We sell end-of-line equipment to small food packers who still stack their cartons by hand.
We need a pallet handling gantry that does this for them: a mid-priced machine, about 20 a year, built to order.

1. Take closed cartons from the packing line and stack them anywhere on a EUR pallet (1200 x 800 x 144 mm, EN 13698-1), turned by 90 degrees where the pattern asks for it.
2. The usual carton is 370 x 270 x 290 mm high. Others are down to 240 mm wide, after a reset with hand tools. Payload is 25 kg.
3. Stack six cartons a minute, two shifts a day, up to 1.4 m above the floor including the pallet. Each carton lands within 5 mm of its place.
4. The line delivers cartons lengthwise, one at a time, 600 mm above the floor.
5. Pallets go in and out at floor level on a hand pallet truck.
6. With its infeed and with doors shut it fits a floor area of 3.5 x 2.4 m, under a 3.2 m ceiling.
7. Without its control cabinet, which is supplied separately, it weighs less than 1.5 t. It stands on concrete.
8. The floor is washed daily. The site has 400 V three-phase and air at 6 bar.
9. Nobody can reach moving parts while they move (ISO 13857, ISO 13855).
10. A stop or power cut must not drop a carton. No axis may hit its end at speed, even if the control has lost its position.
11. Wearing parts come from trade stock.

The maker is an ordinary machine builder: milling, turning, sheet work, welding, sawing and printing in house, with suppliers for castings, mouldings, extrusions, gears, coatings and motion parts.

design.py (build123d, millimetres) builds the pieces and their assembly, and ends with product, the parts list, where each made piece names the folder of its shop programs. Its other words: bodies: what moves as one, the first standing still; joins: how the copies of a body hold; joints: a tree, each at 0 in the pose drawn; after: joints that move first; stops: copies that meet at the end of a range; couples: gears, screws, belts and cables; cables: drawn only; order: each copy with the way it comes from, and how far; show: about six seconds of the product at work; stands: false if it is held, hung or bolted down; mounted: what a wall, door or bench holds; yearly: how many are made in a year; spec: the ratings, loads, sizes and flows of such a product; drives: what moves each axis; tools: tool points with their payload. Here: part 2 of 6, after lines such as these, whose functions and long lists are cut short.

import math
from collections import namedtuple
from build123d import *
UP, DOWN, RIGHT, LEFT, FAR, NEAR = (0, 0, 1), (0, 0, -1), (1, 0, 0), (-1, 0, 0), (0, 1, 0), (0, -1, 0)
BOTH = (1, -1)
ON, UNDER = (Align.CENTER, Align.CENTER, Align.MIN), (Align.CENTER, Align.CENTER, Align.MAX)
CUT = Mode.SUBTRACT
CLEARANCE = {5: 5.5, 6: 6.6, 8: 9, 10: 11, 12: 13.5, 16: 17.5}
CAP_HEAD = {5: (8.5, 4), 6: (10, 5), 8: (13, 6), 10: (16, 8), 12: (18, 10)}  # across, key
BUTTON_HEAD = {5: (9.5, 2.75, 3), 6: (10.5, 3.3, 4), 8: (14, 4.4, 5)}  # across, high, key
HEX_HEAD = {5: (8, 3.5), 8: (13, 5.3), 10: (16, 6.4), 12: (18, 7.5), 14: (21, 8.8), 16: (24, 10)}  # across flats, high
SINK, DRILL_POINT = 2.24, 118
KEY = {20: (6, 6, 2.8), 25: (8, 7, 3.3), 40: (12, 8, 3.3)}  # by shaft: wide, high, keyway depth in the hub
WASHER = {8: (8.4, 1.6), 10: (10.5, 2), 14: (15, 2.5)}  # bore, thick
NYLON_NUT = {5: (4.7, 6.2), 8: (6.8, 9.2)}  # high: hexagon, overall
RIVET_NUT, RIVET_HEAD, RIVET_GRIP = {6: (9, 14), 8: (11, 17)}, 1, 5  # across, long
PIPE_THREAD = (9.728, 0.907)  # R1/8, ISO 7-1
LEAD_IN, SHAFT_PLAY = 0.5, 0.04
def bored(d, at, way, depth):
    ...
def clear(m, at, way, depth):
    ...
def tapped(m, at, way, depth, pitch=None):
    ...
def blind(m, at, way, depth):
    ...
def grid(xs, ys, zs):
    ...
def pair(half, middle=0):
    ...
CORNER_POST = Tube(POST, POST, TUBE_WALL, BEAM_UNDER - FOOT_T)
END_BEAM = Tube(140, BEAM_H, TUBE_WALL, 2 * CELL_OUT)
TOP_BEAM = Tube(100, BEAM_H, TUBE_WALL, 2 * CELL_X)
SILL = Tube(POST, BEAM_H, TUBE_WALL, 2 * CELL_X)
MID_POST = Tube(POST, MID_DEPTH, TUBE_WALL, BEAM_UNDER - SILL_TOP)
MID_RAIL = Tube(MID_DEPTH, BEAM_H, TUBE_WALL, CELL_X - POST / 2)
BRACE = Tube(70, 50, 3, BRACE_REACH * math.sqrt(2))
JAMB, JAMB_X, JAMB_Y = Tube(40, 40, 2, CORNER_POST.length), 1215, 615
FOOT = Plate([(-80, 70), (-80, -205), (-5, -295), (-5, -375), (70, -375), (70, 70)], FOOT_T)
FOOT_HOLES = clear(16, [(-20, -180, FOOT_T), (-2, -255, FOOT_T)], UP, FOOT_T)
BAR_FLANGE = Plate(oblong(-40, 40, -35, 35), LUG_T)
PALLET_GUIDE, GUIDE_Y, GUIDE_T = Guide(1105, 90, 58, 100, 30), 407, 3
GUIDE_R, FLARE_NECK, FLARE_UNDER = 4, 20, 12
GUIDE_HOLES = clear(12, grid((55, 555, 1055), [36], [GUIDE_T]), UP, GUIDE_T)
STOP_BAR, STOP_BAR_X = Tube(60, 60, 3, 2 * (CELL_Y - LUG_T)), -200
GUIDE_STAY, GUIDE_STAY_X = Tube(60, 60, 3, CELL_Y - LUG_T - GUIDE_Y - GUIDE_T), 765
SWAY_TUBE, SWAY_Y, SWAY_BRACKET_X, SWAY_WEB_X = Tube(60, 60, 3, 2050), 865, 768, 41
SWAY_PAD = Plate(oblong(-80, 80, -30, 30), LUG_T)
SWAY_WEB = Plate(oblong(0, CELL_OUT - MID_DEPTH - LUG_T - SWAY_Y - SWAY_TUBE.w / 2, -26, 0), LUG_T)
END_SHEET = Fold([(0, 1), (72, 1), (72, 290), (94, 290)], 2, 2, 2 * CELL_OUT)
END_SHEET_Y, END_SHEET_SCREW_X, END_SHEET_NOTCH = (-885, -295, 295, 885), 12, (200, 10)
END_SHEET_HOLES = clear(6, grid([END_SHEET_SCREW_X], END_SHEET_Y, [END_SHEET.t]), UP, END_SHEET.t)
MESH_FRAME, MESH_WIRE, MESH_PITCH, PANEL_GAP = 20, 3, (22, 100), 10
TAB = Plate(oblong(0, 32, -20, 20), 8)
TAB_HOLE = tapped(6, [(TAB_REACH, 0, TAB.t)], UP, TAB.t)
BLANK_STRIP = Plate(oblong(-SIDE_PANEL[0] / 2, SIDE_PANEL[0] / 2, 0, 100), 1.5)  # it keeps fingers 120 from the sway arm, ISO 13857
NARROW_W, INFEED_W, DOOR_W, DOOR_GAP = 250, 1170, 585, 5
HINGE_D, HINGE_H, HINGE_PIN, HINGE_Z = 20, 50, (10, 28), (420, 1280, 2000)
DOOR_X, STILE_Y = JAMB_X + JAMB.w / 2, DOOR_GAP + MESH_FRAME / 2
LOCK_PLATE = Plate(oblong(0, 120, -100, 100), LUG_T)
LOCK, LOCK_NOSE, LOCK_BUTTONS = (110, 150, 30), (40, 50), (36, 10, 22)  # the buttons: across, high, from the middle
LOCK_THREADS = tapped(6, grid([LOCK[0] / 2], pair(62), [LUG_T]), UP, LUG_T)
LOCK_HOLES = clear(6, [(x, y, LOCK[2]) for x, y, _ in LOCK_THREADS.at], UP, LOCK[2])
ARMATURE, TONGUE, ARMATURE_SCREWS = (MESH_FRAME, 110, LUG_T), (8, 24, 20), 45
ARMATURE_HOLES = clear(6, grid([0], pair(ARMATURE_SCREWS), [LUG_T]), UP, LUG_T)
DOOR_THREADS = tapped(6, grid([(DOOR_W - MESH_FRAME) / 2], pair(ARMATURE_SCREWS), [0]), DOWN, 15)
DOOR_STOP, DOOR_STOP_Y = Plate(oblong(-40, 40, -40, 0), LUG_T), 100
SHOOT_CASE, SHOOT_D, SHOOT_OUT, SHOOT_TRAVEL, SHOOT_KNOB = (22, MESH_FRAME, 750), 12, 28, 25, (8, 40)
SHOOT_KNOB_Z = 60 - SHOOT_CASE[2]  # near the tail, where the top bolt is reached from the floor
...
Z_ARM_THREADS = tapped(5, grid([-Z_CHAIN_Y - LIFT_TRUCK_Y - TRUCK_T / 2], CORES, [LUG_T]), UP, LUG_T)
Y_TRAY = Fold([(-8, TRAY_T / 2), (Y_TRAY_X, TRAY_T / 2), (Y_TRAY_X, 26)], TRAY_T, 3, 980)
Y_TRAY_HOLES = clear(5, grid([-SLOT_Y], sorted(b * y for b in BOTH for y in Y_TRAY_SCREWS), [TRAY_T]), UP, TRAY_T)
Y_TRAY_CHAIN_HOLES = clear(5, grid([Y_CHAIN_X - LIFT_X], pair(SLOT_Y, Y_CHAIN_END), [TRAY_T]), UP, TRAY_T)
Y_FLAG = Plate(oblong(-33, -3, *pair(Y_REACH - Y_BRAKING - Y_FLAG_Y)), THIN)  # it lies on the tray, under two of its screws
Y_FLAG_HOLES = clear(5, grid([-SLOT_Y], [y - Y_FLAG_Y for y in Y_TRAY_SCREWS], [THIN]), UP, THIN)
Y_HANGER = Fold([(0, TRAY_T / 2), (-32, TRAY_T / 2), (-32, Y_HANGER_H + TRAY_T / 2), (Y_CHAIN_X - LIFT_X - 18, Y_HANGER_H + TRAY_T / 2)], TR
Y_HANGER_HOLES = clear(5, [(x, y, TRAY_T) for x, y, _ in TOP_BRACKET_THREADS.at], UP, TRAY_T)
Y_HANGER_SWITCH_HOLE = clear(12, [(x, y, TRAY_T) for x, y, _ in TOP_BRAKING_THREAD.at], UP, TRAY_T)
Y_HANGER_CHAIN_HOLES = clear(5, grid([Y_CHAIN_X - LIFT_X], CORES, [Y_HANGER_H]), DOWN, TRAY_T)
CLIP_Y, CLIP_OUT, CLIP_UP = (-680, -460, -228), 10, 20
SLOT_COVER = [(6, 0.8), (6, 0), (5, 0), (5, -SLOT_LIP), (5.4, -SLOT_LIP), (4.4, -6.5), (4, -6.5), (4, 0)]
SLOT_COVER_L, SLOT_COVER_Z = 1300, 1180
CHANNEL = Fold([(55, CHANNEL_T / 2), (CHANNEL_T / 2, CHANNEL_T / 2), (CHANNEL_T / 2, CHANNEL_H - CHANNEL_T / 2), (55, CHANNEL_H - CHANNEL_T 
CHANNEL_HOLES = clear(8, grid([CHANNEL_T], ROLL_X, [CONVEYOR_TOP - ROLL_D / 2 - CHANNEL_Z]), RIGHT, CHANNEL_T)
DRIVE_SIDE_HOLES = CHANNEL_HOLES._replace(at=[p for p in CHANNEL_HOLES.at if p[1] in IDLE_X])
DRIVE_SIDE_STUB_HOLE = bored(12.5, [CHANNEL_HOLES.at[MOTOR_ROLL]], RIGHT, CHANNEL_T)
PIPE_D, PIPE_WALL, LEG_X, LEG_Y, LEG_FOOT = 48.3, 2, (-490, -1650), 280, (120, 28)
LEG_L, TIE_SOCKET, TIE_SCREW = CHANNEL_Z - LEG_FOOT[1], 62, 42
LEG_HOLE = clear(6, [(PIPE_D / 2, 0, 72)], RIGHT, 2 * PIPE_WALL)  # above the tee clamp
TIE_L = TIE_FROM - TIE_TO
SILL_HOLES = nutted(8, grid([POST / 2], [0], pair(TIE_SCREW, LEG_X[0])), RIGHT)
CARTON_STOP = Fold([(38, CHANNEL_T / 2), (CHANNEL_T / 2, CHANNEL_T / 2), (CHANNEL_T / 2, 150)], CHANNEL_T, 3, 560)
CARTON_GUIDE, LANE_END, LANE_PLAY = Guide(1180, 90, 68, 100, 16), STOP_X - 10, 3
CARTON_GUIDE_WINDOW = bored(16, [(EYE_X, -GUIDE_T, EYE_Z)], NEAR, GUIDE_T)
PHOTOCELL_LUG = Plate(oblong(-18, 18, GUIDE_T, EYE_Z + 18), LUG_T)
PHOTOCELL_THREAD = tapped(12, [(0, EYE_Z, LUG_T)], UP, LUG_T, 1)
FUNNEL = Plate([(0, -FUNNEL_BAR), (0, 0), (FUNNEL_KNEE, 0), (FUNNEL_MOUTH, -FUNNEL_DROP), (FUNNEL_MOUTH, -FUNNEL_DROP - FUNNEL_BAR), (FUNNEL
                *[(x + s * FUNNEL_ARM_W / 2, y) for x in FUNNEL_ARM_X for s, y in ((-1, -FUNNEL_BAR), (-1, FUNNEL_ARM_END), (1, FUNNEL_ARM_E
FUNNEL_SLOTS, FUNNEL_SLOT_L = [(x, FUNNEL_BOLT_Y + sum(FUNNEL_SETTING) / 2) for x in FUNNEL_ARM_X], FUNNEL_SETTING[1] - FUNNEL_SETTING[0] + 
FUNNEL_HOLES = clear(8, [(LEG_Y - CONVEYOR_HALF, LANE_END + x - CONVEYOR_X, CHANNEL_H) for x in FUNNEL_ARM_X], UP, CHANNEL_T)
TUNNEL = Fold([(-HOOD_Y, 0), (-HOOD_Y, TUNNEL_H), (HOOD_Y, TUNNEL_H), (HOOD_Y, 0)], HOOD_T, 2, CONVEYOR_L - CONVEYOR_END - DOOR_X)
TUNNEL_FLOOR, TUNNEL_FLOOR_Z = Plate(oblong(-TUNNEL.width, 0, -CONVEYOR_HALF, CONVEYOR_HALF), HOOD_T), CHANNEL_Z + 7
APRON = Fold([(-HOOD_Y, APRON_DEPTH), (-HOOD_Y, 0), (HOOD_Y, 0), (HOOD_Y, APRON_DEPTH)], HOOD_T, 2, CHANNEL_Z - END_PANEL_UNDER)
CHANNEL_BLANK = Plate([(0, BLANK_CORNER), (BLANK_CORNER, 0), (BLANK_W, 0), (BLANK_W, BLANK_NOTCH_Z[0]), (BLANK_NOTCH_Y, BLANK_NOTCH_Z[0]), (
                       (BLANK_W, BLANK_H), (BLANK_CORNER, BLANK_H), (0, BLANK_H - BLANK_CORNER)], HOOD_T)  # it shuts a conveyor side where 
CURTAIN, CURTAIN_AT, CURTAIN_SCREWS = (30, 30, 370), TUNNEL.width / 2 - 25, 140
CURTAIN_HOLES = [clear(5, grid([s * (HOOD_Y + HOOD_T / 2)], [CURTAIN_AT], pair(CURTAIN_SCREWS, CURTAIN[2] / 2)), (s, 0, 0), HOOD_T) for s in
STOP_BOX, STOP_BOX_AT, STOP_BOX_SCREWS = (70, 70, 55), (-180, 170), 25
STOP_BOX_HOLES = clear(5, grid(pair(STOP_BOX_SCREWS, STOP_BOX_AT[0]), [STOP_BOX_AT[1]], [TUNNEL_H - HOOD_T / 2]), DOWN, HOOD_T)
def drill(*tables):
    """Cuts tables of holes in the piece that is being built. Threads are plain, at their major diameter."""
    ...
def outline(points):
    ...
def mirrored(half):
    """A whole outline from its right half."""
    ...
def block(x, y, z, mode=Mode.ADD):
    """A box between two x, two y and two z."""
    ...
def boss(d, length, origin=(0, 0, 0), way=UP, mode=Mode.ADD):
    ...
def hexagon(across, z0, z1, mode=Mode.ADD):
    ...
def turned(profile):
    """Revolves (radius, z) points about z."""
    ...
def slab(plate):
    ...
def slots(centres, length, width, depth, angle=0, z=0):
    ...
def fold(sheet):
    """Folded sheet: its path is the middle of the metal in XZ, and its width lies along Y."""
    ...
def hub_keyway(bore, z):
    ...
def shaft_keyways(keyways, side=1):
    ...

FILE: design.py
def toothed_section(teeth):
    """HTD pulley bar: round-bottomed grooves whose flanks open outward, and rounded tips."""
    r, flank = teeth.groove_r, math.radians(FLANK_ANGLE)
    centre = teeth.od / 2 - teeth.groove_depth + r
    root = Vector(centre - r * math.sin(flank), r * math.cos(flank))
    mouth = root + Vector(math.cos(flank), math.sin(flank)) * r
    with BuildSketch() as groove:
        with BuildLine():
            ThreePointArc(root, (centre - r, 0), (root.X, -root.Y))
            Polyline((root.X, -root.Y), (mouth.X, -mouth.Y), mouth, root)
        make_face()
    with BuildSketch() as sketch:
        Circle(teeth.od / 2)
        with PolarLocations(0, teeth.count):
            add(groove.sketch, mode=CUT)
        fillet([v for v in sketch.vertices() if math.hypot(v.X, v.Y) > teeth.od / 2 - 0.01], teeth.tip_r)
    return sketch.sketch


def ring_profile(bore, d, z0, z1, edge=LEAD_IN):
    """A bar or bush with a lead-in on each edge."""
    r, b = d / 2, bore / 2
    outer = [(r - edge, z0), (r, z0 + edge), (r, z1 - edge), (r - edge, z1)]
    return outer + ([(b + edge, z1), (b, z1 - edge), (b, z0 + edge), (b + edge, z0)] if bore else [(0, z1), (0, z0)])


def tube_section(tube):
    with BuildSketch() as sketch:
        RectangleRounded(tube.w, tube.h, 2 * tube.wall)
        RectangleRounded(tube.w - 2 * tube.wall, tube.h - 2 * tube.wall, tube.wall, mode=CUT)
    return sketch.sketch


def profile_section(nx, ny):
    """A 45-series section of nx by ny cells, with its slots, cores and voids."""
    w, h = nx * CELL, ny * CELL
    xs, ys = (CORES if nx > 1 else [0]), (CORES if ny > 1 else [0])
    faces = [Location((x, s * h / 2), 90 - 90 * s) for x in xs for s in BOTH] + [Location((s * w / 2, y), -90 * s) for y in ys for s in BOTH]
    with BuildSketch() as sketch:
        RectangleRounded(w, h, 3)
        with Locations(*faces):
            add(outline(mirrored(T_SLOT)), mode=CUT)
        with Locations(*[(x, y) for x in xs for y in ys]):
            Circle(CORE_D / 2, mode=CUT)
        with GridLocations(w - 12.5, h - 12.5, 2, 2):
            Rectangle(7.5, 7.5, mode=CUT)
        if (nx, ny) == (2, 1):
            add(outline(mirrored([(10, 20), (10, 11), (13, 8), (13, -8), (10, -11), (10, -20)])), mode=CUT)
        if (nx, ny) == (2, 2):
            with PolarLocations(0, 4):
                add(outline(mirrored([(10, 42.5), (10, 33.5), (13, 30.5), (13, 24)])), mode=CUT)
            add(outline(mirrored([(13, 21), (13, 13), (21, 13), (21, -13), (13, -13), (13, -21)])), mode=CUT)
    return sketch.sketch


def v_rail_section():
    apex = V_RAIL_H / 2 - V_DEPTH
    with BuildSketch() as sketch:
        RectangleRounded(V_RAIL_H, V_RAIL_W, 2)
        with PolarLocations(0, 2):
            add(outline([(apex, 0), (V_RAIL_H / 2, -V_DEPTH), (V_RAIL_H / 2, V_DEPTH)]), mode=CUT)
        with Locations(*[Location((x, s * V_RAIL_W / 2), 90 - 90 * s) for x in CORES for s in BOTH]):
            add(outline(mirrored(T_SLOT)), mode=CUT)
        with GridLocations(2 * V_CORE[0], 2 * V_CORE[1], 2, 2):
            Circle(CORE_D / 2, mode=CUT)
        add(outline(mirrored(V_VOID + [(x, -y) for x, y in V_VOID[::-1]])), mode=CUT)
        for a in BOTH:
            for b in BOTH:
                add(outline([(a * x, b * y) for x, y in V_HORN]), mode=CUT)
    return sketch.sketch


def length_of(section, length, *holes):
    with BuildPart() as piece:
        extrude(section, amount=length / 2, both=True)
        drill(*holes)
    return piece.part


def tube_of(tube, *holes):
    return length_of(tube_section(tube), tube.length, *holes)


def plate_of(plate, *holes):
    with BuildPart() as piece:
        slab(plate)
        drill(*holes)
    return piece.part


def folded(sheet, *holes):
    with BuildPart() as piece:
        fold(sheet)
        drill(*holes)
    return piece.part


def turned_of(profile, *holes):
    with BuildPart() as piece:
        turned(profile)
        drill(*holes)
    return piece.part


# ---------------------------------------------------------------- Made pieces: cell and guards

def make_foot_plate():
    return plate_of(FOOT, FOOT_HOLES)


def make_corner_post():
    return tube_of(CORNER_POST)


def make_end_beam():
    return tube_of(END_BEAM, *END_BEAM_HOLES, SHOOT_HOLE)


def make_top_beam():
    return tube_of(TOP_BEAM, TOP_BEAM_HOLES)


def make_far_sill():
    return tube_of(SILL)


def make_near_sill():
    return tube_of(SILL, SILL_HOLES)


def make_mid_post():
    return tube_of(MID_POST)


def make_mid_rail():
    return tube_of(MID_RAIL)


def make_knee_brace():
    with BuildPart() as brace:
        extrude(tube_section(BRACE), amount=BRACE.length / 2 + BRACE.w, both=True)
        for s in BOTH:
            split(bisect_by=Plane((0, 0, s * BRACE.length / 2), z_dir=(1, 0, -s)), keep=Keep.TOP)
    return brace.part


def make_jamb():
    return tube_of(JAMB)


def make_stop_bar():
    return tube_of(STOP_BAR)


def make_guide_stay():
    return tube_of(GUIDE_STAY)


def make_bar_flange():
    return plate_of(BAR_FLANGE)


def flared_guide(g, side, holes):
    """An angle along X with its foot toward side; past the foot the upright flares, to lead the load in."""
    t, flare, knee = GUIDE_T, math.radians(g.angle), g.length + FLARE_NECK
    with BuildPart() as guide:
        with BuildSketch(Plane.YZ):
            with BuildLine():
                FilletPolyline((side * g.foot, t / 2), (side * t / 2, t / 2), (side * t / 2, g.high), radius=GUIDE_R + t / 2)
            trace(line_width=t)
        extrude(amount=g.length)
        with BuildSketch(Plane.XY.offset(FLARE_UNDER)):
            with BuildLine():
                FilletPolyline((g.length, side * t / 2), (knee, side * t / 2), (knee + g.flare * math.cos(flare), side * (t / 2 + g.flare * math.sin(flare))), radius=GUIDE_R + t / 2)
            trace(line_width=t)
        extrude(amount=g.high - FLARE_UNDER, dir=UP)
        drill(holes)
    return guide.part


def guide_holes(side):
    return GUIDE_HOLES._replace(at=[(x, side * y, z) for x, y, z in GUIDE_HOLES.at])


def make_far_pallet_guide():
    return flared_guide(PALLET_GUIDE, 1, guide_holes(1))


def make_near_pallet_guide():
    return flared_guide(PALLET_GUIDE, -1, guide_holes(-1))


def make_sway_tube():
    return tube_of(SWAY_TUBE)


def make_sway_pad():
    return plate_of(SWAY_PAD)


def make_sway_web():
    return plate_of(SWAY_WEB)


def make_panel_tab():
    return plate_of(TAB, TAB_HOLE)


def make_lock_plate():
    return plate_of(LOCK_PLATE, LOCK_THREADS)


def make_door_stop():
    return plate_of(DOOR_STOP)


def make_blank_strip():
    return plate_of(BLANK_STRIP)


def tray_post_profile():
    return ring_profile(0, TRAY_POST_D, 0, TRAY_POST_L)


def make_tray_post():
    return turned_of(tray_post_profile(), TRAY_POST_THREAD)


def make_end_sheet():
    with BuildPart() as sheet:
        fold(END_SHEET)
        block((0, END_SHEET.path[-1][0]), pair(END_SHEET_NOTCH[0] / 2), (0, END_SHEET_NOTCH[1]), CUT)  # round the pulley housing
        drill(END_SHEET_HOLES)
    return sheet.part


def make_service_panel():
    return folded(PLAIN_PANEL, PLAIN_HOLES, SERVICE_SCREW_HOLES, SERVICE_SOCKET_HOLES)


def make_upper_panel():
    return folded(PLAIN_PANEL, PLAIN_HOLES, STOP_BUTTON_HOLE, ENTRY_HOLE)


def make_chain_sheet():
    return folded(CHAIN_SHEET)


def make_travel_tray():
    return folded(X_TRAY, X_TRAY_HOLES, X_TRAY_CHAIN_HOLES)


def make_conveyor_side():
    return folded(CHANNEL, CHANNEL_HOLES)


def make_conveyor_drive_side():
    return folded(CHANNEL, DRIVE_SIDE_HOLES, DRIVE_SIDE_STUB_HOLE, FUNNEL_HOLES)


def make_infeed_tunnel():
    return folded(TUNNEL, *CURTAIN_HOLES, STOP_BOX_HOLES)


def make_infeed_floor():
    return plate_of(TUNNEL_FLOOR)


def make_infeed_apron():
    return folded(APRON)


def make_channel_blank():
    return plate_of(CHANNEL_BLANK)


def make_carton_stop():
    return folded(CARTON_STOP)


def make_carton_guide():
    return flared_guide(CARTON_GUIDE, -1, CARTON_GUIDE_WINDOW)


def make_photocell_lug():
    return plate_of(PHOTOCELL_LUG, PHOTOCELL_THREAD)


def make_funnel_guide():
    with BuildPart() as guide:
        slab(FUNNEL)
        slots(FUNNEL_SLOTS, FUNNEL_SLOT_L, CLEARANCE[8], FUNNEL.t, 90)
    return guide.part


def pipe(length, *holes):
    with BuildPart() as piece:
        boss(PIPE_D, length)
        boss(PIPE_D - 2 * PIPE_WALL, length, mode=CUT)
        drill(*holes)
    return piece.part


def make_conveyor_leg():
    return pipe(LEG_L, LEG_HOLE)


def make_tie_rod():
    return pipe(TIE_L)


# ---------------------------------------------------------------- Made pieces: travel axis and bridge

def make_v_rail():
    return length_of(v_rail_section(), V_RAIL_L, *V_RAIL_THREADS)


def make_stop_block():
    return plate_of(STOP_BLOCK, STOP_BLOCK_SCREWS, STOP_BLOCK_BUFFER, STOP_BLOCK_SENSOR)


def make_travel_flag():
    return plate_of(X_FLAG)


def make_housing_base():
    return plate_of(HOUSING_BASE, BASE_HOLES, BASE_CHEEK_HOLES)


def make_housing_lid():
    return plate_of(HOUSING_LID, LID_HOLES)


def make_drive_cheek():
    with BuildPart() as cheek:
        slab(CHEEK)
        pilot_seat(X_REDUCER.pilot, CHEEK_T)
        drill(CHEEK_FLANGE_HOLES, *CHEEK_THREADS)
    return cheek.part


def make_bearing_cheek():
    with BuildPart() as cheek:
        slab(CHEEK)
        pilot_seat(SUPPORT_OD, CHEEK_T)
        drill(*CHEEK_THREADS)
    return cheek.part


def pilot_seat(d, t):
    """An H7 bore for a reducer's pilot or a bearing, with its lead-in."""
    boss(d, t, mode=CUT)
    with Locations((0, 0, t)):
        Cone(d / 2, d / 2 + LEAD_IN, LEAD_IN, align=UNDER, mode=CUT)


def take_up(ends):
    """Middle and length of an idler's slot."""
    return sum(ends) / 2, ends[1] - ends[0] + TAKE_UP_W


def take_up_slot(t, ends=TAKE_UP, angle=0):
    middle, length = take_up(ends)
    slots([(0, middle) if angle else (middle, 0)], length, TAKE_UP_W, t, angle)


def make_idler_cheek():
    with BuildPart() as cheek:
        slab(CHEEK)
        take_up_slot(CHEEK_T)
        drill(CHEEK_JACK, *CHEEK_THREADS)
    return cheek.part


def make_foot_cheek():
    with BuildPart() as cheek:
        slab(FOOT_CHEEK)
        take_up_slot(CHEEK_T)
        drill(CHEEK_JACK, FOOT_CHEEK_THREADS)
    return cheek.part


def hub_profile(teeth, end):
    """From the end of a hub to the teeth."""
    return [(HUB_D / 2 - LEAD_IN, end), (HUB_D / 2, end - LEAD_IN), (HUB_D / 2, teeth.width / 2)]


def journal_profile():
    """From the free end of a drive pulley to its teeth: the support bearing's seat, its shoulder, and the flange's spigot."""
    r, end = (SUPPORT_D + BEARING_GRIP) / 2, FORK / 2 + BEARING_W
    side = [(r - LEAD_IN, end), (r, end - LEAD_IN), (r, FORK / 2), (SUPPORT_SHOULDER / 2, FORK / 2), (SUPPORT_SHOULDER / 2, IDLER_W / 2), *hub_profile(BIG, IDLER_W / 2)]
    return [(r, -z) for r, z in side]


def bore_mouth(bore, z):
    return [(bore / 2 + LEAD_IN, z), (bore / 2, z - math.copysign(LEAD_IN, z))]


def hub_thread(teeth):
    return tapped(6, [(0, HUB_D / 2, teeth.width / 2 + HUB_L - 5)], FAR, HUB_D / 2)


def flange_screws(teeth, z):
    return [(teeth.screw_circle / 2 * math.cos(math.radians(a)), teeth.screw_circle / 2 * math.sin(math.radians(a)), z) for a in FLANGE_SCREWS]


def flange_threads(teeth, sides):
    return [blind(5, flange_screws(teeth, s * teeth.width / 2), (0, 0, s), 10) for s in sides]


def toothed_wheel(teeth, core):
    """The toothed band on a turned core."""
    extrude(toothed_section(teeth), amount=teeth.width / 2, both=True)
    Cylinder(HUB_D / 2 - 1, teeth.width, mode=CUT)
    turned(core)


def pulley(teeth, bore, flanges=(), journal=False):
    end = teeth.width / 2 + HUB_L
    back = journal_profile() if journal else [(HUB_D / 2, -teeth.width / 2)]
    with BuildPart() as wheel:
        toothed_wheel(teeth, back + hub_profile(teeth, end)[::-1] + bore_mouth(bore, end) + bore_mouth(bore, back[0][1])[::-1])
        hub_keyway(bore, (back[0][1], end))
        drill(hub_thread(teeth), *flange_threads(teeth, flanges))
    return wheel.part


def make_travel_pulley():
    return pulley(BIG, X_REDUCER.shaft, BOTH, journal=True)


def make_lift_pulley():
    return pulley(BIG, SHAFT_D)


def make_cross_pulley():
    return pulley(BIG, Y_REDUCER.shaft, BOTH, journal=True)


def make_transfer_pulley():
    return pulley(SMALL, SHAFT_D, [1])


def flange_holes(teeth):
    return clear(5, flange_screws(teeth, FLANGE_T), UP, FLANGE_T)


def wheel_flange(teeth):
    with BuildPart() as flange:
        boss(teeth.flange_d, FLANGE_T)
        boss(HUB_D + FLANGE_PLAY, FLANGE_T, mode=CUT)
        drill(flange_holes(teeth))
    return flange.part


def make_wheel_flange():
    return wheel_flange(BIG)


def make_transfer_flange():
    return wheel_flange(SMALL)


def idler_seat():
    half, seat = IDLER_W / 2, BEARING_OD - BEARING_GRIP
    return bore_mouth(seat, half) + [(seat / 2, half - BEARING_W), (IDLER_BORE / 2, half - BEARING_W)]


def make_idler():
    side = hub_profile(BIG, IDLER_W / 2)[::-1] + idler_seat()
    with BuildPart() as wheel:
        toothed_wheel(BIG, side + [(r, -z) for r, z in side[::-1]])
        drill(*flange_threads(BIG, BOTH))
    return wheel.part


def axle_profile():
    r, shoulder = (BEARING_D - BEARING_GRIP) / 2, IDLER_W / 2 - BEARING_W
    side = [(AXLE_SHOULDER / 2, shoulder), (r, shoulder), (r, FORK / 2 - LEAD_IN), (r - LEAD_IN, FORK / 2), (0, FORK / 2)]
    return side + [(r, -z) for r, z in side[::-1]]


def make_idler_axle():
    return turned_of(axle_profile(), *AXLE_THREADS)


def spacer_profile():
    return ring_profile(BEARING_D + 0.2, AXLE_SHOULDER, 0, SPACER_L, 0.3)


def make_idler_spacer():
    return turned_of(spacer_profile())


def clamp_grooves():
    return [(BIG.pitch * (k - (CLAMP_TEETH - 1) / 2), 0) for k in range(CLAMP_TEETH)]


def belt_clamp(holes):
    """A channel for the belt's back, with a groove for each of six teeth."""
    with BuildPart() as clamp:
        slab(CLAMP)
        block(pair(CLAMP.outline[1][0]), pair(BELT_W / 2 + 0.5), (CLAMP.t - BELT_BACK, CLAMP.t), CUT)
        slots(clamp_grooves(), CLAMP_GROOVE[0], CLAMP_GROOVE[1], -BELT_BACK - CLAMP_GROOVE[2], 90, CLAMP.t)
        drill(holes)
    return clamp.part


def make_belt_clamp():
    return belt_clamp(CLAMP_HOLES)


def make_cross_clamp():
    return belt_clamp(CLAMP_THREADS)


def make_clamp_cover():
    return plate_of(CLAMP_COVER, CLAMP_COVER_HOLES)


def make_right_beam():
    return length_of(profile_section(2, 2), BEAM_L, BEAM_HOLES[1], *BEAM_THREADS)


def make_left_beam():
    with BuildPart() as beam:
        extrude(profile_section(2, 2), amount=BEAM_L / 2, both=True)
        with BuildSketch(Plane.XZ):
            with Locations(*[(BELT_WAY_X, y) for y in pair(LIFT_BELT_Y)]):
                RectangleRounded(BELT_WAY[1], BELT_WAY[0], BELT_WAY_R)
        extrude(amount=CELL, both=True, mode=CUT)
        drill(BEAM_HOLES[-1], *BEAM_THREADS)
    return beam.part


def make_cross_beam():
    return length_of(profile_section(2, 2), BRIDGE_W, CROSS_BEAM_HOLES)


def make_rung():
    return length_of(profile_section(1, 1), RUNG_L, *RUNG_THREADS)


def make_short_profile():
    return length_of(profile_section(2, 1), SHORT_L, SHORT_THREADS)


def make_chain_arm():
    return length_of(profile_section(2, 1), ARM_L, ARM_HOLES)


def make_truck_plate():
    return plate_of(TRUCK, TRUCK_TOP_ROLLERS, TRUCK_LOW_ROLLERS, TRUCK_CORE_HOLES, TRUCK_THREADS, TRUCK_LUG_THREADS)


def make_truck_lug():
    return plate_of(TRUCK_LUG, TRUCK_LUG_HOLES, TRUCK_LUG_SENSOR)


def make_column_cap():
    return plate_of(COLUMN_CAP, CAP_CORE_HOLES, CAP_CROSS_HOLES, CAP_BEAM_HOLES)


def make_column_foot():
    return plate_of(COLUMN_FOOT, COLUMN_FOOT_CORE_HOLES, COLUMN_FOOT_FORK_HOLES)


def make_sway_arm():
    return folded(SWAY_ARM, SWAY_ARM_ROLLERS, SWAY_ARM_HOLES)

# ---------------------------------------------------------------- Made pieces: lift

def make_bearing_plate():
    return plate_of(BEARING_PLATE, BEARING_PLATE_THREADS, BEARING_BEAM_HOLES, BEARING_RUNG_HOLE, BEARING_CROSS_HOLES)


def make_motor_plate():
    with BuildPart() as plate:
        slab(MOTOR_PLATE)
        slots(MOTOR_SLOTS.at, MOTOR_SLOT_L, MOTOR_SLOTS.d, THICK)
        drill(MOTOR_CHEEK_HOLES, MOTOR_RUNG_HOLES, MOTOR_PILLOW_THREADS)
    return plate.part


def make_riser():
    return plate_of(RISER, RISER_HOLES)


def make_jack_block():
    return plate_of(JACK_BLOCK, JACK_BLOCK_HOLES, JACK_BLOCK_THREAD)


def shaft_profile(z0, z1):
    return ring_profile(0, SHAFT_D - SHAFT_PLAY, z0, z1, 1)


def shaft(z0, z1, keyways):
    with BuildPart() as piece:
        turned(shaft_profile(z0, z1))
        shaft_keyways(keyways)
    return piece.part


def make_middle_shaft():
    return shaft(-MID_SHAFT_L / 2, MID_SHAFT_L / 2, MID_KEYWAYS)


def make_end_shaft():
    return shaft(0, END_SHAFT_L, END_KEYWAYS)


def stub_profile():
    return ring_profile(Z_REDUCER.shaft, SHAFT_D - SHAFT_PLAY, 0, STUB_L)


def make_drive_stub():
    with BuildPart() as stub:
        turned(stub_profile())
        hub_keyway(Z_REDUCER.shaft, (0, STUB_L))
        shaft_keyways(STUB_KEYWAYS, -1)
    return stub.part


def sleeve_profile():
    return ring_profile(SHAFT_D - SHAFT_PLAY - SLEEVE_GRIP, SLEEVE_D, -SLEEVE_L / 2, SLEEVE_L / 2)


def make_coupling_sleeve():
    with BuildPart() as sleeve:
        turned(sleeve_profile())
        hub_keyway(SHAFT_D, pair(SLEEVE_L / 2))
    return sleeve.part


def make_far_lift_truck():
    return plate_of(LIFT_TRUCK, LIFT_ROLLER_HOLES, LIFT_CORE_HOLES, LIFT_ANCHOR_HOLES)


def make_near_lift_truck():
    return plate_of(LIFT_TRUCK, LIFT_ROLLER_HOLES, LIFT_CORE_HOLES, LIFT_ANCHOR_HOLES, LIFT_ARM_THREADS)


def make_belt_anchor():
    return plate_of(ANCHOR, ANCHOR_CLAMP_THREADS, ANCHOR_THREADS)


def make_lift_beam():
    with BuildPart() as beam:
        extrude(profile_section(2, 2), amount=LIFT_BEAM_L / 2, both=True)
        for s in BOTH:
            block(pair(RAIL_SEAT_W / 2, RAIL_SEAT_X), (s * (CELL - RAIL_SEAT), s * CELL), pair(LIFT_BEAM_L / 2), CUT)
    return beam.part


def make_lift_stub():
    return length_of(profile_section(2, 2), LIFT_STUB_L, LIFT_STUB_THREADS)


def make_cross_idler_plate():
    with BuildPart() as plate:
        slab(CROSS_IDLER_PLATE)
        take_up_slot(HOUSING_T, CROSS_TAKE_UP, 90)
        drill(CROSS_BEAM_SCREWS, CROSS_STUB_SCREWS, CROSS_COVER_THREADS, CROSS_BUFFER_THREAD, CROSS_JACK)
    return plate.part


def bored_cross_plate(d, *holes):
    with BuildPart() as plate:
        slab(CROSS_PLATE)
        boss(d, HOUSING_T, mode=CUT)
        Cone(d / 2 + LEAD_IN, d / 2, LEAD_IN, align=ON, mode=CUT)
        drill(CROSS_BEAM_SCREWS, CROSS_STUB_SCREWS, CROSS_COVER_THREADS, CROSS_BUFFER_THREAD, *holes)
    return plate.part


def make_cross_drive_plate():
    return bored_cross_plate(Y_REDUCER.pilot, CROSS_FLANGE_HOLES)


def make_cross_bearing_plate():
    return bored_cross_plate(SUPPORT_OD)


def make_cross_cover():
    return plate_of(CROSS_COVER, CROSS_COVER_HOLES)


def make_lift_chain_hanger():
    return folded(Z_HANGER, Z_HANGER_HOLES, Z_HANGER_CHAIN_HOLES)


def make_lift_chain_arm():
    return plate_of(Z_ARM, Z_ARM_HOLES, Z_ARM_THREADS)


def make_cross_tray():
    return folded(Y_TRAY, Y_TRAY_HOLES, Y_TRAY_CHAIN_HOLES)


def make_cross_flag():
    return plate_of(Y_FLAG, Y_FLAG_HOLES)


# ---------------------------------------------------------------- Made pieces: carriage and head

def make_carriage_top():
    return plate_of(TOP_PLATE, CARRIAGE_BLOCK_HOLES, CARRIAGE_SIDE_HOLES, TOP_SENSOR_THREADS, TOP_BRAKING_THREAD, TOP_BRACKET_THREADS)


def make_carriage_side():
    return plate_of(SIDE_PLATE, SIDE_CLAMP_HOLES, SIDE_GUSSET_HOLES, *SIDE_THREADS)


def make_carriage_deck():
    return plate_of(DECK, CARRIAGE_BLOCK_HOLES, CARRIAGE_SIDE_HOLES, DECK_GUSSET_HOLES, DECK_SWIVEL_HOLES, DECK_PORT, DECK_UNIT_HOLES, DECK_NODE_THREADS)


def make_gusset():
    return plate_of(GUSSET, *GUSSET_THREADS)


def make_cross_chain_hanger():
    return folded(Y_HANGER, Y_HANGER_HOLES, Y_HANGER_SWITCH_HOLE, Y_HANGER_CHAIN_HOLES)


def stem_profile():
    """The bore is the vacuum manifold; an O-ring lies in the recess at its mouth."""
    r, flange, c, (bore, deep), recess = STEM_D / 2, STEM_L - STEM_FLANGE, LEAD_IN, STEM_BORE, SEAL[0] / 2 + SEAL[1] + 0.5
    point = bore / 2 / math.tan(math.radians(DRILL_POINT / 2))
    return [(0, 0), (r - c, 0), (r, c), (r, flange), (TABLE_D / 2 - c, flange), (TABLE_D / 2, flange + c), (TABLE_D / 2, STEM_L - c), (TABLE_D / 2 - c, STEM_L),
            (recess, STEM_L), (recess, STEM_L - SEAL[2]), (bore / 2, STEM_L - SEAL[2]), (bore / 2, STEM_L - deep), (0, STEM_L - deep - point)]


def make_stem():
    return turned_of(stem_profile(), STEM_HOLES, STEM_THREADS, *STEM_PORTS)


def make_cup_plate():
    return plate_of(CUP_PLATE, CUP_PLATE_STEM_HOLES, CUP_PLATE_HOLES)


# ---------------------------------------------------------------- Bought pieces

def make_standard(name):
    """Screws, nuts and washers by their ISO names, such as ISO4762 M8x25."""
    standard, size = name.split(" M")
    d, length = (*map(int, size.split("x")), 0)[:2]
    with BuildPart() as piece:
        if length:
            turned([(0, 0), (d / 2, 0), (d / 2, 0.6 - length), (d / 2 - 0.6, -length), (0, -length)])
        if standard == "ISO4762":
            boss(CAP_HEAD[d][0], d)
            hexagon(CAP_HEAD[d][1], 0.45 * d, d, CUT)
        elif standard == "ISO7380":
            across, high, key = BUTTON_HEAD[d]
            turned([(0, 0), (across / 2, 0), (across / 2, 0.2 * high), (0.4 * across, 0.7 * high), (0.25 * across, high), (0, high)])
            hexagon(key, 0.4 * high, high, CUT)
        elif standard == "ISO10642":
            Cone(d / 2, SINK * d / 2, (SINK - 1) * d / 2, align=UNDER)
            hexagon(2 * d // 3, -0.45 * d, 0, CUT)
        elif standard == "ISO4017":
            hexagon(HEX_HEAD[d][0], 0, HEX_HEAD[d][1])
        elif standard == "ISO4026":
            hexagon(d / 2, -d / 2, 0, CUT)
        elif standard == "ISO4035":
            hexagon(HEX_HEAD[d][0], 0, d / 2)
            boss(d, d / 2, mode=CUT)
        elif standard == "ISO7040":
            hexagon(HEX_HEAD[d][0], 0, NYLON_NUT[d][0])
            boss(1.5 * d, NYLON_NUT[d][1])
            boss(d, NYLON_NUT[d][1], mode=CUT)
        elif standard == "ISO7089":
            boss(2 * d, WASHER[d][1])
            boss(*WASHER[d], mode=CUT)
    return piece.part


def make_floor_anchor(m, grip):
    # Stud, washer and nut as one, from the floor up; what is set in the concrete is left off
    with BuildPart() as anchor:
        boss(m, grip + 1.4 * m, (0, 0, -grip))
        boss(2 * m, 0.2 * m)
        hexagon(HEX_HEAD[m][0], 0.2 * m, m)
    return anchor.part


def make_rivet_nut(m):
    # The bulge that setting raises behind the wall is left off
    r, length = RIVET_NUT[m][0] / 2, RIVET_NUT[m][1]
    return turned_of([(m / 2 + 0.3, 0), (r + RIVET_HEAD, 0), (r, -RIVET_HEAD), (r, -length), (m / 2, -length), (m / 2, -RIVET_GRIP), (m / 2 + 0.3, -RIVET_GRIP)])


def make_fine_nut():
    with BuildPart() as nut:
        hexagon(SENSOR_NUT[0], 0, SENSOR_NUT[1])
        boss(12, SENSOR_NUT[1], mode=CUT)
    return nut.part


def make_slot_nut(m):
    with BuildPart() as nut:
        extrude(Plane.YZ * outline(mirrored(SLOT_NUT)), amount=SLOT_NUT_L / 2, both=True)
        Cylinder(m / 2, -SLOT_NUT[-1][1], align=UNDER, mode=CUT)
    return nut.part


def make_connection_screw():
    """Its head lies in the slot of one profile, and its M12 thread in the core of another."""
    with BuildPart() as piece:
        boss(*JOINER_HEAD)
        boss(JOINER_NECK, SLOT_LIP + 1, way=DOWN)
        boss(12, JOINER_L - SLOT_LIP - 1, (0, 0, -JOINER_L))
        hexagon(6, 1, JOINER_HEAD[1], CUT)
    return piece.part


def make_key(length):
    wide, high, _ = KEY[SHAFT_D]
    with BuildPart() as key:
        with BuildSketch():
            SlotOverall(length, wide)
        extrude(amount=high)
    return key.part


SMALL_BRACKET_HOLES = [clear(8, [(SLOT_Y, 0, BRACKET_T)], UP, BRACKET_T), clear(8, [(BRACKET_T, 0, SLOT_Y)], RIGHT, BRACKET_T)]
RAIL_BRACKET_HOLES = [clear(8, grid([RAIL_BRACKET_OUT], CORES, [BRACKET_T]), UP, BRACKET_T), clear(8, grid([BRACKET_T], [0], RAIL_BRACKET_UP), RIGHT, BRACKET_T)]


def make_bracket(size, holes, slot=0):
    """A die-cast angle with a web on each side; its foot may be slotted."""
    leg, wide = size
    with BuildPart() as bracket:
        extrude(Plane.XZ * outline([(0, 0), (leg, 0), (leg, BRACKET_T + 2), (BRACKET_T + 2, leg), (0, leg)]), amount=wide / 2, both=True)
        block((BRACKET_T, leg), pair(wide / 2 - 4), (BRACKET_T, leg), CUT)
        drill(*holes)
        if slot:
            slots(holes[0].at, slot, holes[0].d, BRACKET_T)
    return bracket.part


ROLLER_THREAD = tapped(12, [(0, 0, 0)], DOWN, 24)


def make_v_roller():
    # Wheel, bearings and eccentric hub as one
    flat, end = ROLLER_APEX - ROLLER_D / 2, ROLLER_APEX - ROLLER_W / 2
    z0, z1 = ROLLER_OUT - ROLLER_W / 2, ROLLER_OUT + ROLLER_W / 2
    return turned_of([(0, 0), (13, 0), (13, z0), (end, z0), (ROLLER_D / 2, ROLLER_OUT - flat), (ROLLER_D / 2, ROLLER_OUT + flat), (end, z1), (13, z1), (12, z1 + 2), (0, z1 + 2)], ROLLER_THREAD)


def make_sway_roller():
    r, top = SWAY_ROLLER_D / 2, 8 + SWAY_ROLLER_W
    return turned_of([(0, 0), (12, 0), (12, 8), (r - 1, 8), (r, 9), (r, top - 1), (r - 1, top), (0, top)], ROLLER_THREAD)


def make_buffer(size, m):
    d, length = size
    return turned_of([(0, -2 * m), (m / 2, -2 * m), (m / 2, 0), (d / 2, 0), (d / 2, 0.8 * length), (0.4 * d, length), (0, length)])


BUFFER_POST_THREAD = tapped(8, [(0, 0, BUFFER_POST[1])], UP, 20)


def make_buffer_post():
    with BuildPart() as post:
        hexagon(BUFFER_POST[0], 0, BUFFER_POST[1])
        boss(8, 16, way=DOWN)
        drill(BUFFER_POST_THREAD)
    return post.part


def make_sensor():
    """An M12 x 1 barrel, face at z = 0, with its plug."""
    with BuildPart() as sensor:
        boss(12, SENSOR_L - 10, way=DOWN)
        boss(11, 10, (0, 0, 10 - SENSOR_L), DOWN)
    return sensor.part


def make_belt(centres, inner, back):
    # The belt's back; its teeth, which lie in the wheels' grooves, are left off
    with BuildPart() as belt:
        with BuildSketch():
            SlotCenterToCenter(centres, inner + 2 * back)
            SlotCenterToCenter(centres, inner, mode=CUT)
        extrude(amount=BELT_W / 2, both=True)
    return belt.part


def make_bearing_ring(bore, outside):
    with BuildPart() as ring:
        boss(outside, BEARING_W)
        boss(bore, BEARING_W, mode=CUT)
    return ring.part


def make_support_ring(outer):
    # The row of balls is drawn as one ring, on the inner race
    pitch = (SUPPORT_D + SUPPORT_OD) / 2
    with BuildPart() as ring:
        add(make_bearing_ring(pitch + 0.3, SUPPORT_OD) if outer else make_bearing_ring(SUPPORT_D, pitch - 0.3))
        with Locations((0, 0, BEARING_W / 2)):
            Torus(pitch / 2, SUPPORT_BALL / 2 + 0.05 * outer, mode=CUT if outer else Mode.ADD)
    return ring.part


PILLOW_HOLES = bored(17, grid(pair(PILLOW_BOLTS / 2), [PILLOW_FOOT - PILLOW_H], [0]), FAR, PILLOW_FOOT)
PILLOW_SET_SCREW = tapped(6, [(0, 26.5, 23)], FAR, 26.5)


def make_pillow_housing():
    with BuildPart() as housing:
        with BuildSketch(Plane.XZ.offset(PILLOW_H)):
            RectangleRounded(PILLOW_L, PILLOW_W, 14)
        extrude(amount=-PILLOW_FOOT)
        with BuildSketch():
            Circle(49)
            add(outline(mirrored([(44, 10), (54, PILLOW_FOOT - PILLOW_H)])))
        extrude(amount=16, both=True)
        turned([(27, -18), (44, -18), (47, -16), (47, 16), (44, 18), (27, 18)])
        boss(53.1, 40, (0, 0, -20), mode=CUT)
        boss(8, 14, (34, 34, 0), (1, 1, 0))  # grease nipple
        drill(PILLOW_HOLES)
    return housing.part


def make_pillow_ring():
    return turned_of(ring_profile(SHAFT_D, 53, *PILLOW_RING), PILLOW_SET_SCREW)


def servo_holes(m):
    return clear(m.screw, bolt_square(m.circle, SERVO_FLANGE), UP, SERVO_FLANGE)


def servo_plug(m):
    """Where the hybrid cable leaves the angled plug."""
    return m.size / 2 + PLUG_OUT, 0, m.length - 10 - PLUG_L


def make_servo_case(m):
    """Flange, stator, and the rear cap over brake and encoder; the flange face is z = 0."""
    corner, cap = m.size - (m.circle / 2 - m.screw - 1) * math.sqrt(2), 0.6 * m.length
    with BuildPart() as case:
        with BuildSketch():
            RectangleRounded(m.size, m.size, 6)
        extrude(amount=SERVO_FLANGE)
        seams = [cap, *[m.length - z for z in SERVO_RIBS]]
        levels = [SERVO_FLANGE, *[z + s for z in seams for s in (-1, 1)], m.length - 8, m.length]
        for z0, z1, inset in zip(levels, levels[1:], [0, 1.5] * len(seams) + [0, 4]):
            with BuildSketch(Plane.XY.offset(z0)) as section:
                Rectangle(m.size - 2 * inset, m.size - 2 * inset)
                chamfer(section.vertices(), corner - inset / 2)
            extrude(amount=z1 - z0)
        boss(m.pilot, 3, way=DOWN)
        x, _, z = servo_plug(m)
        boss(PLUG_D - 4, PLUG_OUT + 4, (m.size / 2, 0, m.length - 25), RIGHT)
        boss(PLUG_D, PLUG_L - 20, (x, 0, z + 20))
        boss(PLUG_D + 3, 14, (x, 0, z + 40))  # coupling nut
        boss(PLUG_D - 6, 20, (x, 0, z))
        boss(m.shaft + 6.1, m.length - 12, (0, 0, -3), mode=CUT)  # bearings and seal
        boss(0.5 * m.size + 1, 0.45 * m.length, (0, 0, 22), mode=CUT)  # stator bore
        boss(0.6 * m.size + 2, 8, (0, 0, 0.7 * m.length - 1), mode=CUT)  # brake room
        boss(42, 6, (0, 0, m.length - 25), mode=CUT)  # encoder room
        drill(servo_holes(m))
    return case.part


def make_servo_rotor(m):
    with BuildPart() as rotor:
        boss(m.shaft, m.shaft_l, way=DOWN)
        boss(m.shaft + 6, m.length - 17)
        boss(0.5 * m.size, 0.45 * m.length - 2, (0, 0, 23))  # magnets
        boss(0.6 * m.size, 6, (0, 0, 0.7 * m.length))  # brake disc
        boss(40, 2, (0, 0, m.length - 23))  # encoder disc
    return rotor.part


def reducer_length(g):
    return g.nose + g.ring + g.adapter


def reducer_threads(g):
    return tapped(g.screw, bolt_square(g.circle, 0), DOWN, 1.8 * g.screw)


def adapter_threads(g, m):
    return tapped(m.screw, bolt_square(m.circle, reducer_length(g)), UP, 2.2 * m.screw)


def hub_screw(g, m):
    return clear(5, [(m.shaft / 2 + 4.5, HUB_SCREW_SEAT, reducer_length(g) - HUB_SCREW_Z)], FAR, HUB_SCREW_SEAT)


def hub_screw_thread(g, m):
    x, _, z = hub_screw(g, m).at[0]
    return tapped(5, [(x, 0, z)], FAR, 13)


def make_reducer_nose(g):
    """The output flange with its bearings and seal; its face is z = 0."""
    with BuildPart() as nose:
        boss(g.d, g.nose)
        boss(g.pilot - SHAFT_PLAY, 4, way=DOWN)
        boss(g.shaft + 10.1, g.nose + 4, (0, 0, -4), mode=CUT)
        drill(reducer_threads(g))
    return nose.part


def make_reducer_ring(g):
    with BuildPart() as ring:
        boss(g.d, g.ring, (0, 0, g.nose))
        boss(0.8 * g.d, g.ring - 18, (0, 0, g.nose), mode=CUT)
        boss(0.35 * g.d + 0.1, g.ring, (0, 0, g.nose), mode=CUT)
    return ring.part


def make_reducer_adapter(g, m):
    z = g.nose + g.ring
    with BuildPart() as adapter:
        with BuildSketch(Plane.XY.offset(z)):
            RectangleRounded(g.square, g.square, 5)
        extrude(amount=g.adapter)
        boss(0.5 * g.d, g.adapter, (0, 0, z), mode=CUT)
        boss(m.pilot + SHAFT_PLAY, 4, (0, 0, z + g.adapter), DOWN, CUT)
        boss(10, g.square, hub_screw(g, m).at[0], FAR, CUT)  # the key's way to the clamp hub
        drill(adapter_threads(g, m))
    return adapter.part


def make_reducer_output(g):
    # Keyed shaft, carrier and three planets, without their teeth
    wide, high, deep = KEY[g.shaft]
    sun, ring = 0.06 * g.d, 0.4 * g.d
    with BuildPart() as output:
        boss(g.shaft - SHAFT_PLAY, g.shaft_l, way=DOWN)
        block((0, g.shaft / 2 + deep - 0.3), pair(wide / 2 - 0.01), (4 - g.shaft_l, -26))
        boss(g.shaft + 10, g.nose + 4, (0, 0, -3))
        boss(0.72 * g.d, 0.2 * g.ring, (0, 0, g.nose + 1))
        with Locations((0, 0, g.nose + 1 + 0.2 * g.ring)):
            with PolarLocations((sun + ring) / 2, 3):
                Cylinder((ring - sun) / 2 - 0.3, 0.8 * g.ring - 22, align=ON)
    return output.part


def make_reducer_input(g, m):
    """Sun and slit clamp hub."""
    top = reducer_length(g) - 6
    with BuildPart() as sun:
        boss(0.12 * g.d, 0.8 * g.ring, (0, 0, g.nose + 2 + 0.2 * g.ring))
        boss(0.35 * g.d, g.adapter + 11, (0, 0, top), DOWN)
        boss(0.46 * g.d, 16, (0, 0, top), DOWN)
        boss(m.shaft, m.shaft_l - 5, (0, 0, top), DOWN, CUT)
        block((0, g.d), pair(0.75), (top - 20, top), CUT)
        boss(9.5, g.d, hub_screw(g, m).at[0], FAR, CUT)
        drill(hub_screw(g, m), hub_screw_thread(g, m))
    return sun.part


def make_guide_rail():
    with BuildPart() as rail:
        extrude(Plane.XZ * outline(mirrored(GUIDE_RAIL)), amount=GUIDE_RAIL_L / 2, both=True)
        drill(GUIDE_SCREWS)
        with Locations(*GUIDE_SCREWS.at):
            Cylinder(4.75, 9, align=ON, mode=CUT)
    return rail.part


BLOCK_THREADS = tapped(5, grid(pair(BLOCK_SCREWS[0]), pair(BLOCK_SCREWS[1]), [BLOCK[2]]), UP, 8)


def make_guide_block():
    with BuildPart() as carriage:
        block(pair(BLOCK[0] / 2), pair(25), (4.6, BLOCK[2]))
        block(pair(BLOCK[0] / 2 - 0.5), pair(BLOCK[1] / 2), (4.6, BLOCK[2] - 1))  # ball returns and wipers
        extrude(Plane.XZ * offset(outline(mirrored(GUIDE_RAIL)), 0.03, kind=Kind.INTERSECTION, mode=Mode.PRIVATE), amount=BLOCK[1], both=True, mode=CUT)
        drill(BLOCK_THREADS)
    return carriage.part


SWIVEL_THREADS = tapped(6, grid(pair(SWIVEL_SCREWS[0]), pair(SWIVEL_SCREWS[1]), [0]), UP, 12)
TABLE_THREADS = tapped(6, bolt_square(TABLE_CIRCLE, -SWIVEL[2] - TABLE_H), DOWN, 11)


def make_swivel_body():
    with BuildPart() as body:
        block(pair(SWIVEL[0] / 2), pair(SWIVEL[1] / 2), (-SWIVEL[2], 0))
        for x in pair(26):
            boss(12, 18, (x, SWIVEL[1] / 2, -SWIVEL[2] / 2), FAR)  # end stops
            boss(12, 12, (x, -SWIVEL[1] / 2, -SWIVEL[2] / 2), NEAR)  # air fittings
        boss(18, 30)  # vacuum feed-through
        boss(36.1, SWIVEL[2] - 8, (0, 0, -8), DOWN, CUT)
        boss(TABLE_RING[0] + 0.1, TABLE_RING[1] + 0.1, (0, 0, -SWIVEL[2]), mode=CUT)
        boss(10, 40, (0, 0, -10), mode=CUT)
        drill(SWIVEL_THREADS)
    return body.part


def make_swivel_table():
    with BuildPart() as table:
        boss(36, SWIVEL[2], (0, 0, -8.1), DOWN)
        boss(TABLE_RING[0], TABLE_RING[1] + 1, (0, 0, -SWIVEL[2] - 1))
        boss(TABLE_D, TABLE_H - 0.5, (0, 0, -SWIVEL[2] - TABLE_H))
        boss(10, SWIVEL[2] + TABLE_H, way=DOWN, mode=CUT)
        drill(TABLE_THREADS)
    return table.part


def make_o_ring():
    with BuildPart() as ring:
        Torus((SEAL[0] + SEAL[1]) / 2, SEAL[1] / 2)
    return ring.part


def make_push_fitting():
    return turned_of([(2, -8), (PIPE_THREAD[0] / 2, -8), (PIPE_THREAD[0] / 2, 0), (6, 0), (6, 14), (3, 14), (3, 4), (2, 4)])


HOLDER_THREAD = tapped(10, [(0, 0, -HOLDER_L)], DOWN, 14)


def make_cup_holder():
    with BuildPart() as holder:
        boss(16, HOLDER_TOP - 14)
        boss(13, 14, (0, 0, HOLDER_TOP - 14))
        hexagon(22, -8, 0)
        boss(18, HOLDER_L, way=DOWN)
        boss(6, HOLDER_L + HOLDER_TOP, (0, 0, -HOLDER_L), mode=CUT)
        drill(HOLDER_THREAD)
    return holder.part


def make_suction_cup():
    r = CUP_D / 2
    outside = [(5, 12), (5, 0), (0.45 * r, 0), (0.8 * r, -6), (0.96 * r, -14), (0.96 * r, -18), (0.62 * r, -30), (0.9 * r, -40), (r, -CUP_H)]
    inside = [(r - 3, -CUP_H), (0.86 * r, -42), (0.54 * r, -30), (0.9 * r, -16), (0.76 * r, -9), (0.4 * r, -5), (3, -5), (3, 12)]
    return turned_of(outside + inside)


EJECTOR_THREADS, VALVES_THREADS = tapped(5, EJECTOR_SCREWS, DOWN, 9), tapped(5, VALVES_SCREWS, DOWN, 9)


def make_ejector():
    w, length, h = EJECTOR
    with BuildPart() as ejector:
        Box(w, length, h, align=ON)
        chamfer(ejector.edges().filter_by(Axis.Y).group_by(Axis.Z)[-1], 4)
        for y in (-95, 25, 92):
            block(pair(w / 2 + 4), pair(6, y), (0, h - 12))  # tie bars of the nozzle stages
        for x in pair(15):
            boss(22, 8, (x, length / 2, h / 2), FAR)  # silencers
        boss(14, 12, (0, -length / 2 + 12, h))  # vacuum port
        boss(14, 12, (w / 2, -10, h / 2), RIGHT)  # air port
        boss(10, 12, (w / 2, -40, h / 2), RIGHT)  # blow-off port
        boss(10, 10, (0, -62, h))
        boss(38, 18, (0, -62, h + 10))  # gauge and vacuum switch
        drill(EJECTOR_THREADS)
    return ejector.part


def make_valve_terminal():
    w, length, h = VALVES
    with BuildPart() as terminal:
        Box(w, length, h / 2, align=ON)
        with Locations((0, 0, h / 2)):
            with GridLocations(0, 24, 1, 6):
                Box(w - 8, 21, h / 2, align=ON)
        drill(VALVES_THREADS)
    return terminal.part


def make_io_node():
    w, length, h = NODE
    with BuildPart() as node:
        Box(w, length, NODE_SCREWS.depth, align=ON)
        Box(w, length - 30, h - 8, align=ON)
        with GridLocations(24, 24, 2, 3):
            Cylinder(6, h, align=ON)  # M12 sockets
        drill(NODE_SCREWS)
    return node.part


CHAIN_HOLES = clear(5, grid(CORES, [0], [CHAIN_WALL]), UP, CHAIN_WALL)


def chain_link(c, pitch, bars):
    """Two side plates from one pin to the next, with cross bars on the outer (-1) and inner (1) side of the bend."""
    with BuildPart() as link:
        extrude(Plane.XZ * outline(mirrored([(0.3 * pitch, c.h / 2), (pitch / 2, 0.2 * c.h), (pitch / 2, -0.4 * c.h), (0.42 * pitch, -c.h / 2)])), amount=c.w / 2, both=True)
        block(pair(pitch), pair(c.w / 2 - CHAIN_WALL), pair(c.h), CUT)
        for s in bars:
            block(pair(0.15 * pitch), pair(c.w / 2 - 1), (s * c.h / 2, s * (c.h / 2 - 2)))
    return link.part

def make_chain(c, links, loop=False):
    # One run of an energy chain along +X from its end bracket, which lies on z = 0; rigid
    with BuildPart() as bracket:
        Box(CHAIN_END, c.w, c.h, align=ON)
        block(pair(CHAIN_END), pair(c.w / 2 - CHAIN_WALL), (CHAIN_WALL, c.h), CUT)
        drill(CHAIN_HOLES)
    shut, opened = chain_link(c, c.pitch, BOTH), chain_link(c, c.pitch, [-1])
    run = [Pos(CHAIN_END / 2 + (k + 0.5) * c.pitch, 0, c.h / 2) * (shut if loop or k < links - c.unbarred else opened) for k in range(links)]
    if loop:  # the bend, as far as it stands clear of the fixed run
        turn = (180 - math.degrees(math.acos((c.r - c.h - 3) / c.r))) / LOOP_LINKS
        half = math.radians(turn / 2)
        bent = chain_link(c, 2 * c.r * math.sin(half), BOTH)
        run += [Pos(CHAIN_END / 2 + links * c.pitch, 0, c.h / 2 + c.r) * Rot(0, -turn * (k + 0.5), 0) * Pos(0, 0, -c.r * math.cos(half)) * bent for k in range(LOOP_LINKS)]
    return Part([bracket.part.solid().fuse(*[link.solid() for link in run]).solid()])


CLIP_HOLE = clear(5, [(0, 0, 3)], UP, 3)


def make_cable_clip():
    with BuildPart() as clip:
        block(pair(6), (-8, CLIP_UP), (0, 3))
        boss(2 * CLIP_OUT, 8, (-4, CLIP_UP, CLIP_OUT), RIGHT)
        boss(13, 14, (-7, CLIP_UP, CLIP_OUT), RIGHT, CUT)
        drill(CLIP_HOLE)
    return clip.part


def make_slot_cover():
    """It keeps the lower lift photocell's cable in the column's slot."""
    return length_of(outline(mirrored(SLOT_COVER)), SLOT_COVER_L)


def panel_holes(w, z):
    return clear(6, grid(pair((w - MESH_FRAME) / 2), pair(z), [MESH_FRAME]), UP, MESH_FRAME)


def make_mesh_panel(w, h, rails=0, screws=None, opening=None, handle=False):
    # Welded mesh in a frame of square tube; x across, y up, the outside toward +z. The tube is drawn solid and the wire square
    f, lap, (dx, dy) = MESH_FRAME, MESH_WIRE, MESH_PITCH
    with BuildSketch() as field:
        Rectangle(w - 2 * f + 2 * lap, h - 2 * f + 2 * lap)
        if opening:
            with Locations((0, -h / 2)):
                Rectangle(opening[0] + 2 * (f - lap), 2 * (opening[1] + f - lap), mode=CUT)
    with BuildPart() as frame:
        with BuildSketch():
            Rectangle(w, h)
            Rectangle(w - 2 * f, h - 2 * f, mode=CUT)
            if rails:
                with GridLocations(0, h / (rails + 1), 1, rails):
                    Rectangle(w, f)
            if opening:
                with Locations((0, (opening[1] + f - h) / 2)):
                    Rectangle(opening[0] + 2 * f, opening[1] + f)
        extrude(amount=f)
        extrude(Pos(0, 0, f) * field.sketch, amount=-MESH_WIRE, mode=CUT)
        if opening:
            block(pair(opening[0] / 2), (-h / 2, opening[1] - h / 2), (0, f), CUT)
        if handle:
            block(pair(6, (w - f) / 2), pair(80), (f, f + 45))
            block(pair(6, (w - f) / 2), pair(66), (f, f + 31), CUT)
            drill(DOOR_THREADS)
        if screws:
            drill(panel_holes(w, screws))
    nx, ny = round((w - 2 * f) / dx), round((h - 2 * f) / dy)
    px, py = (w - 2 * f + lap) / nx, (h - 2 * f + lap) / ny
    cells = [(px * (i - (nx - 1) / 2), py * (j - (ny - 1) / 2)) for i in range(nx) for j in range(ny)]
    gaps = [Wire.make_rect(px - lap, py - lap, Plane((x, y, 0))) for x, y in cells if not opening or abs(x) - px / 2 > opening[0] / 2 + f or y - py / 2 > opening[1] + f - h / 2]
    mesh = Solid.extrude(Face(field.face().outer_wire(), gaps), (0, 0, MESH_WIRE))
    return Part([frame.part.solid(), Pos(0, 0, f - MESH_WIRE) * mesh])


def make_hinge_half(pin):
    """A weld-on hinge; the lug points between -X and +Y."""
    r, z = HINGE_D / 2, (-HINGE_H if pin else 0)
    with BuildPart() as half:
        boss(HINGE_D, HINGE_H, (0, 0, z))
        block((-r, 0), (0, r), (z, z + HINGE_H))
        if pin:
            boss(HINGE_PIN[0] - 0.1, HINGE_PIN[1])
        else:
            boss(HINGE_PIN[0], HINGE_PIN[1] + 2, mode=CUT)
    return half.part


def make_door_lock():
    """On the inside of the far leaf; its nose reaches behind the near one and takes the armature's tongue."""
    with BuildPart() as lock:
        block((0, LOCK[0]), pair(LOCK[1] / 2), (0, LOCK[2]))
        block((-LOCK_NOSE[0], 0), pair(LOCK_NOSE[1] / 2), (0, LOCK[2]))
        block(pair(TONGUE[0] / 2 + 3, -STILE_Y - DOOR_GAP), pair(TONGUE[1] / 2 + 3), (0, TONGUE[2] + 2), CUT)
        for y in pair(LOCK_BUTTONS[2]):
            boss(*LOCK_BUTTONS[:2], (LOCK[0] / 2, y, LOCK[2]))  # escape release and emergency stop
        drill(LOCK_HOLES)
    return lock.part


def make_lock_armature():
    with BuildPart() as armature:
        Box(*ARMATURE, align=ON)
        with Locations((0, 0, ARMATURE[2])):
            Box(*TONGUE, align=ON)
        drill(ARMATURE_HOLES)
    return armature.part


def make_one_way_screw(length):
    across, high, _ = BUTTON_HEAD[6]
    with BuildPart() as piece:
        turned([(0, -length), (2.4, -length), (3, 0.6 - length), (3, 0), (across / 2, 0), (across / 2, 0.3 * high), (0.3 * across, high), (0, high)])
        block(pair(across), pair(0.7), (0.5 * high, high), CUT)
    return piece.part


def make_shoot_bolt_case():
    """The bolt shoots toward +z, and its knob points to +x."""
    deep, wide, length = SHOOT_CASE
    with BuildPart() as case:
        Box(*SHOOT_CASE, align=UNDER)
        boss(SHOOT_D + 0.1, length, way=DOWN, mode=CUT)
        block((0, deep), pair(SHOOT_KNOB[0] / 2 + 0.1), pair((SHOOT_TRAVEL + SHOOT_KNOB[0]) / 2, SHOOT_KNOB_Z - SHOOT_TRAVEL / 2), CUT)
    return case.part


def make_shoot_bolt():
    r, tail = SHOOT_D / 2, SHOOT_TRAVEL + 10 - SHOOT_CASE[2]
    with BuildPart() as piece:
        turned([(0, tail), (r, tail), (r, SHOOT_OUT - 2), (r - 2, SHOOT_OUT), (0, SHOOT_OUT)])
        boss(SHOOT_KNOB[0], SHOOT_KNOB[1] - SHOOT_CASE[0] / 2, (0, 0, SHOOT_KNOB_Z), RIGHT)
    return piece.part


def make_floor_keeper():
    # What is set in the concrete is left off
    (d, h), r = KEEPER, SHOOT_D / 2 + 1
    return turned_of([(r, 0), (d / 2, 0), (d / 2, 2), (2 * r, h), (r + 1, h), (r, h - 1)])


CURTAIN_THREADS = tapped(5, grid([0], [CURTAIN[1] / 2], pair(CURTAIN_SCREWS, CURTAIN[2] / 2)), FAR, 10)
STOP_BOX_THREADS = tapped(5, grid(pair(STOP_BOX_SCREWS), [0], [0]), DOWN, 10)
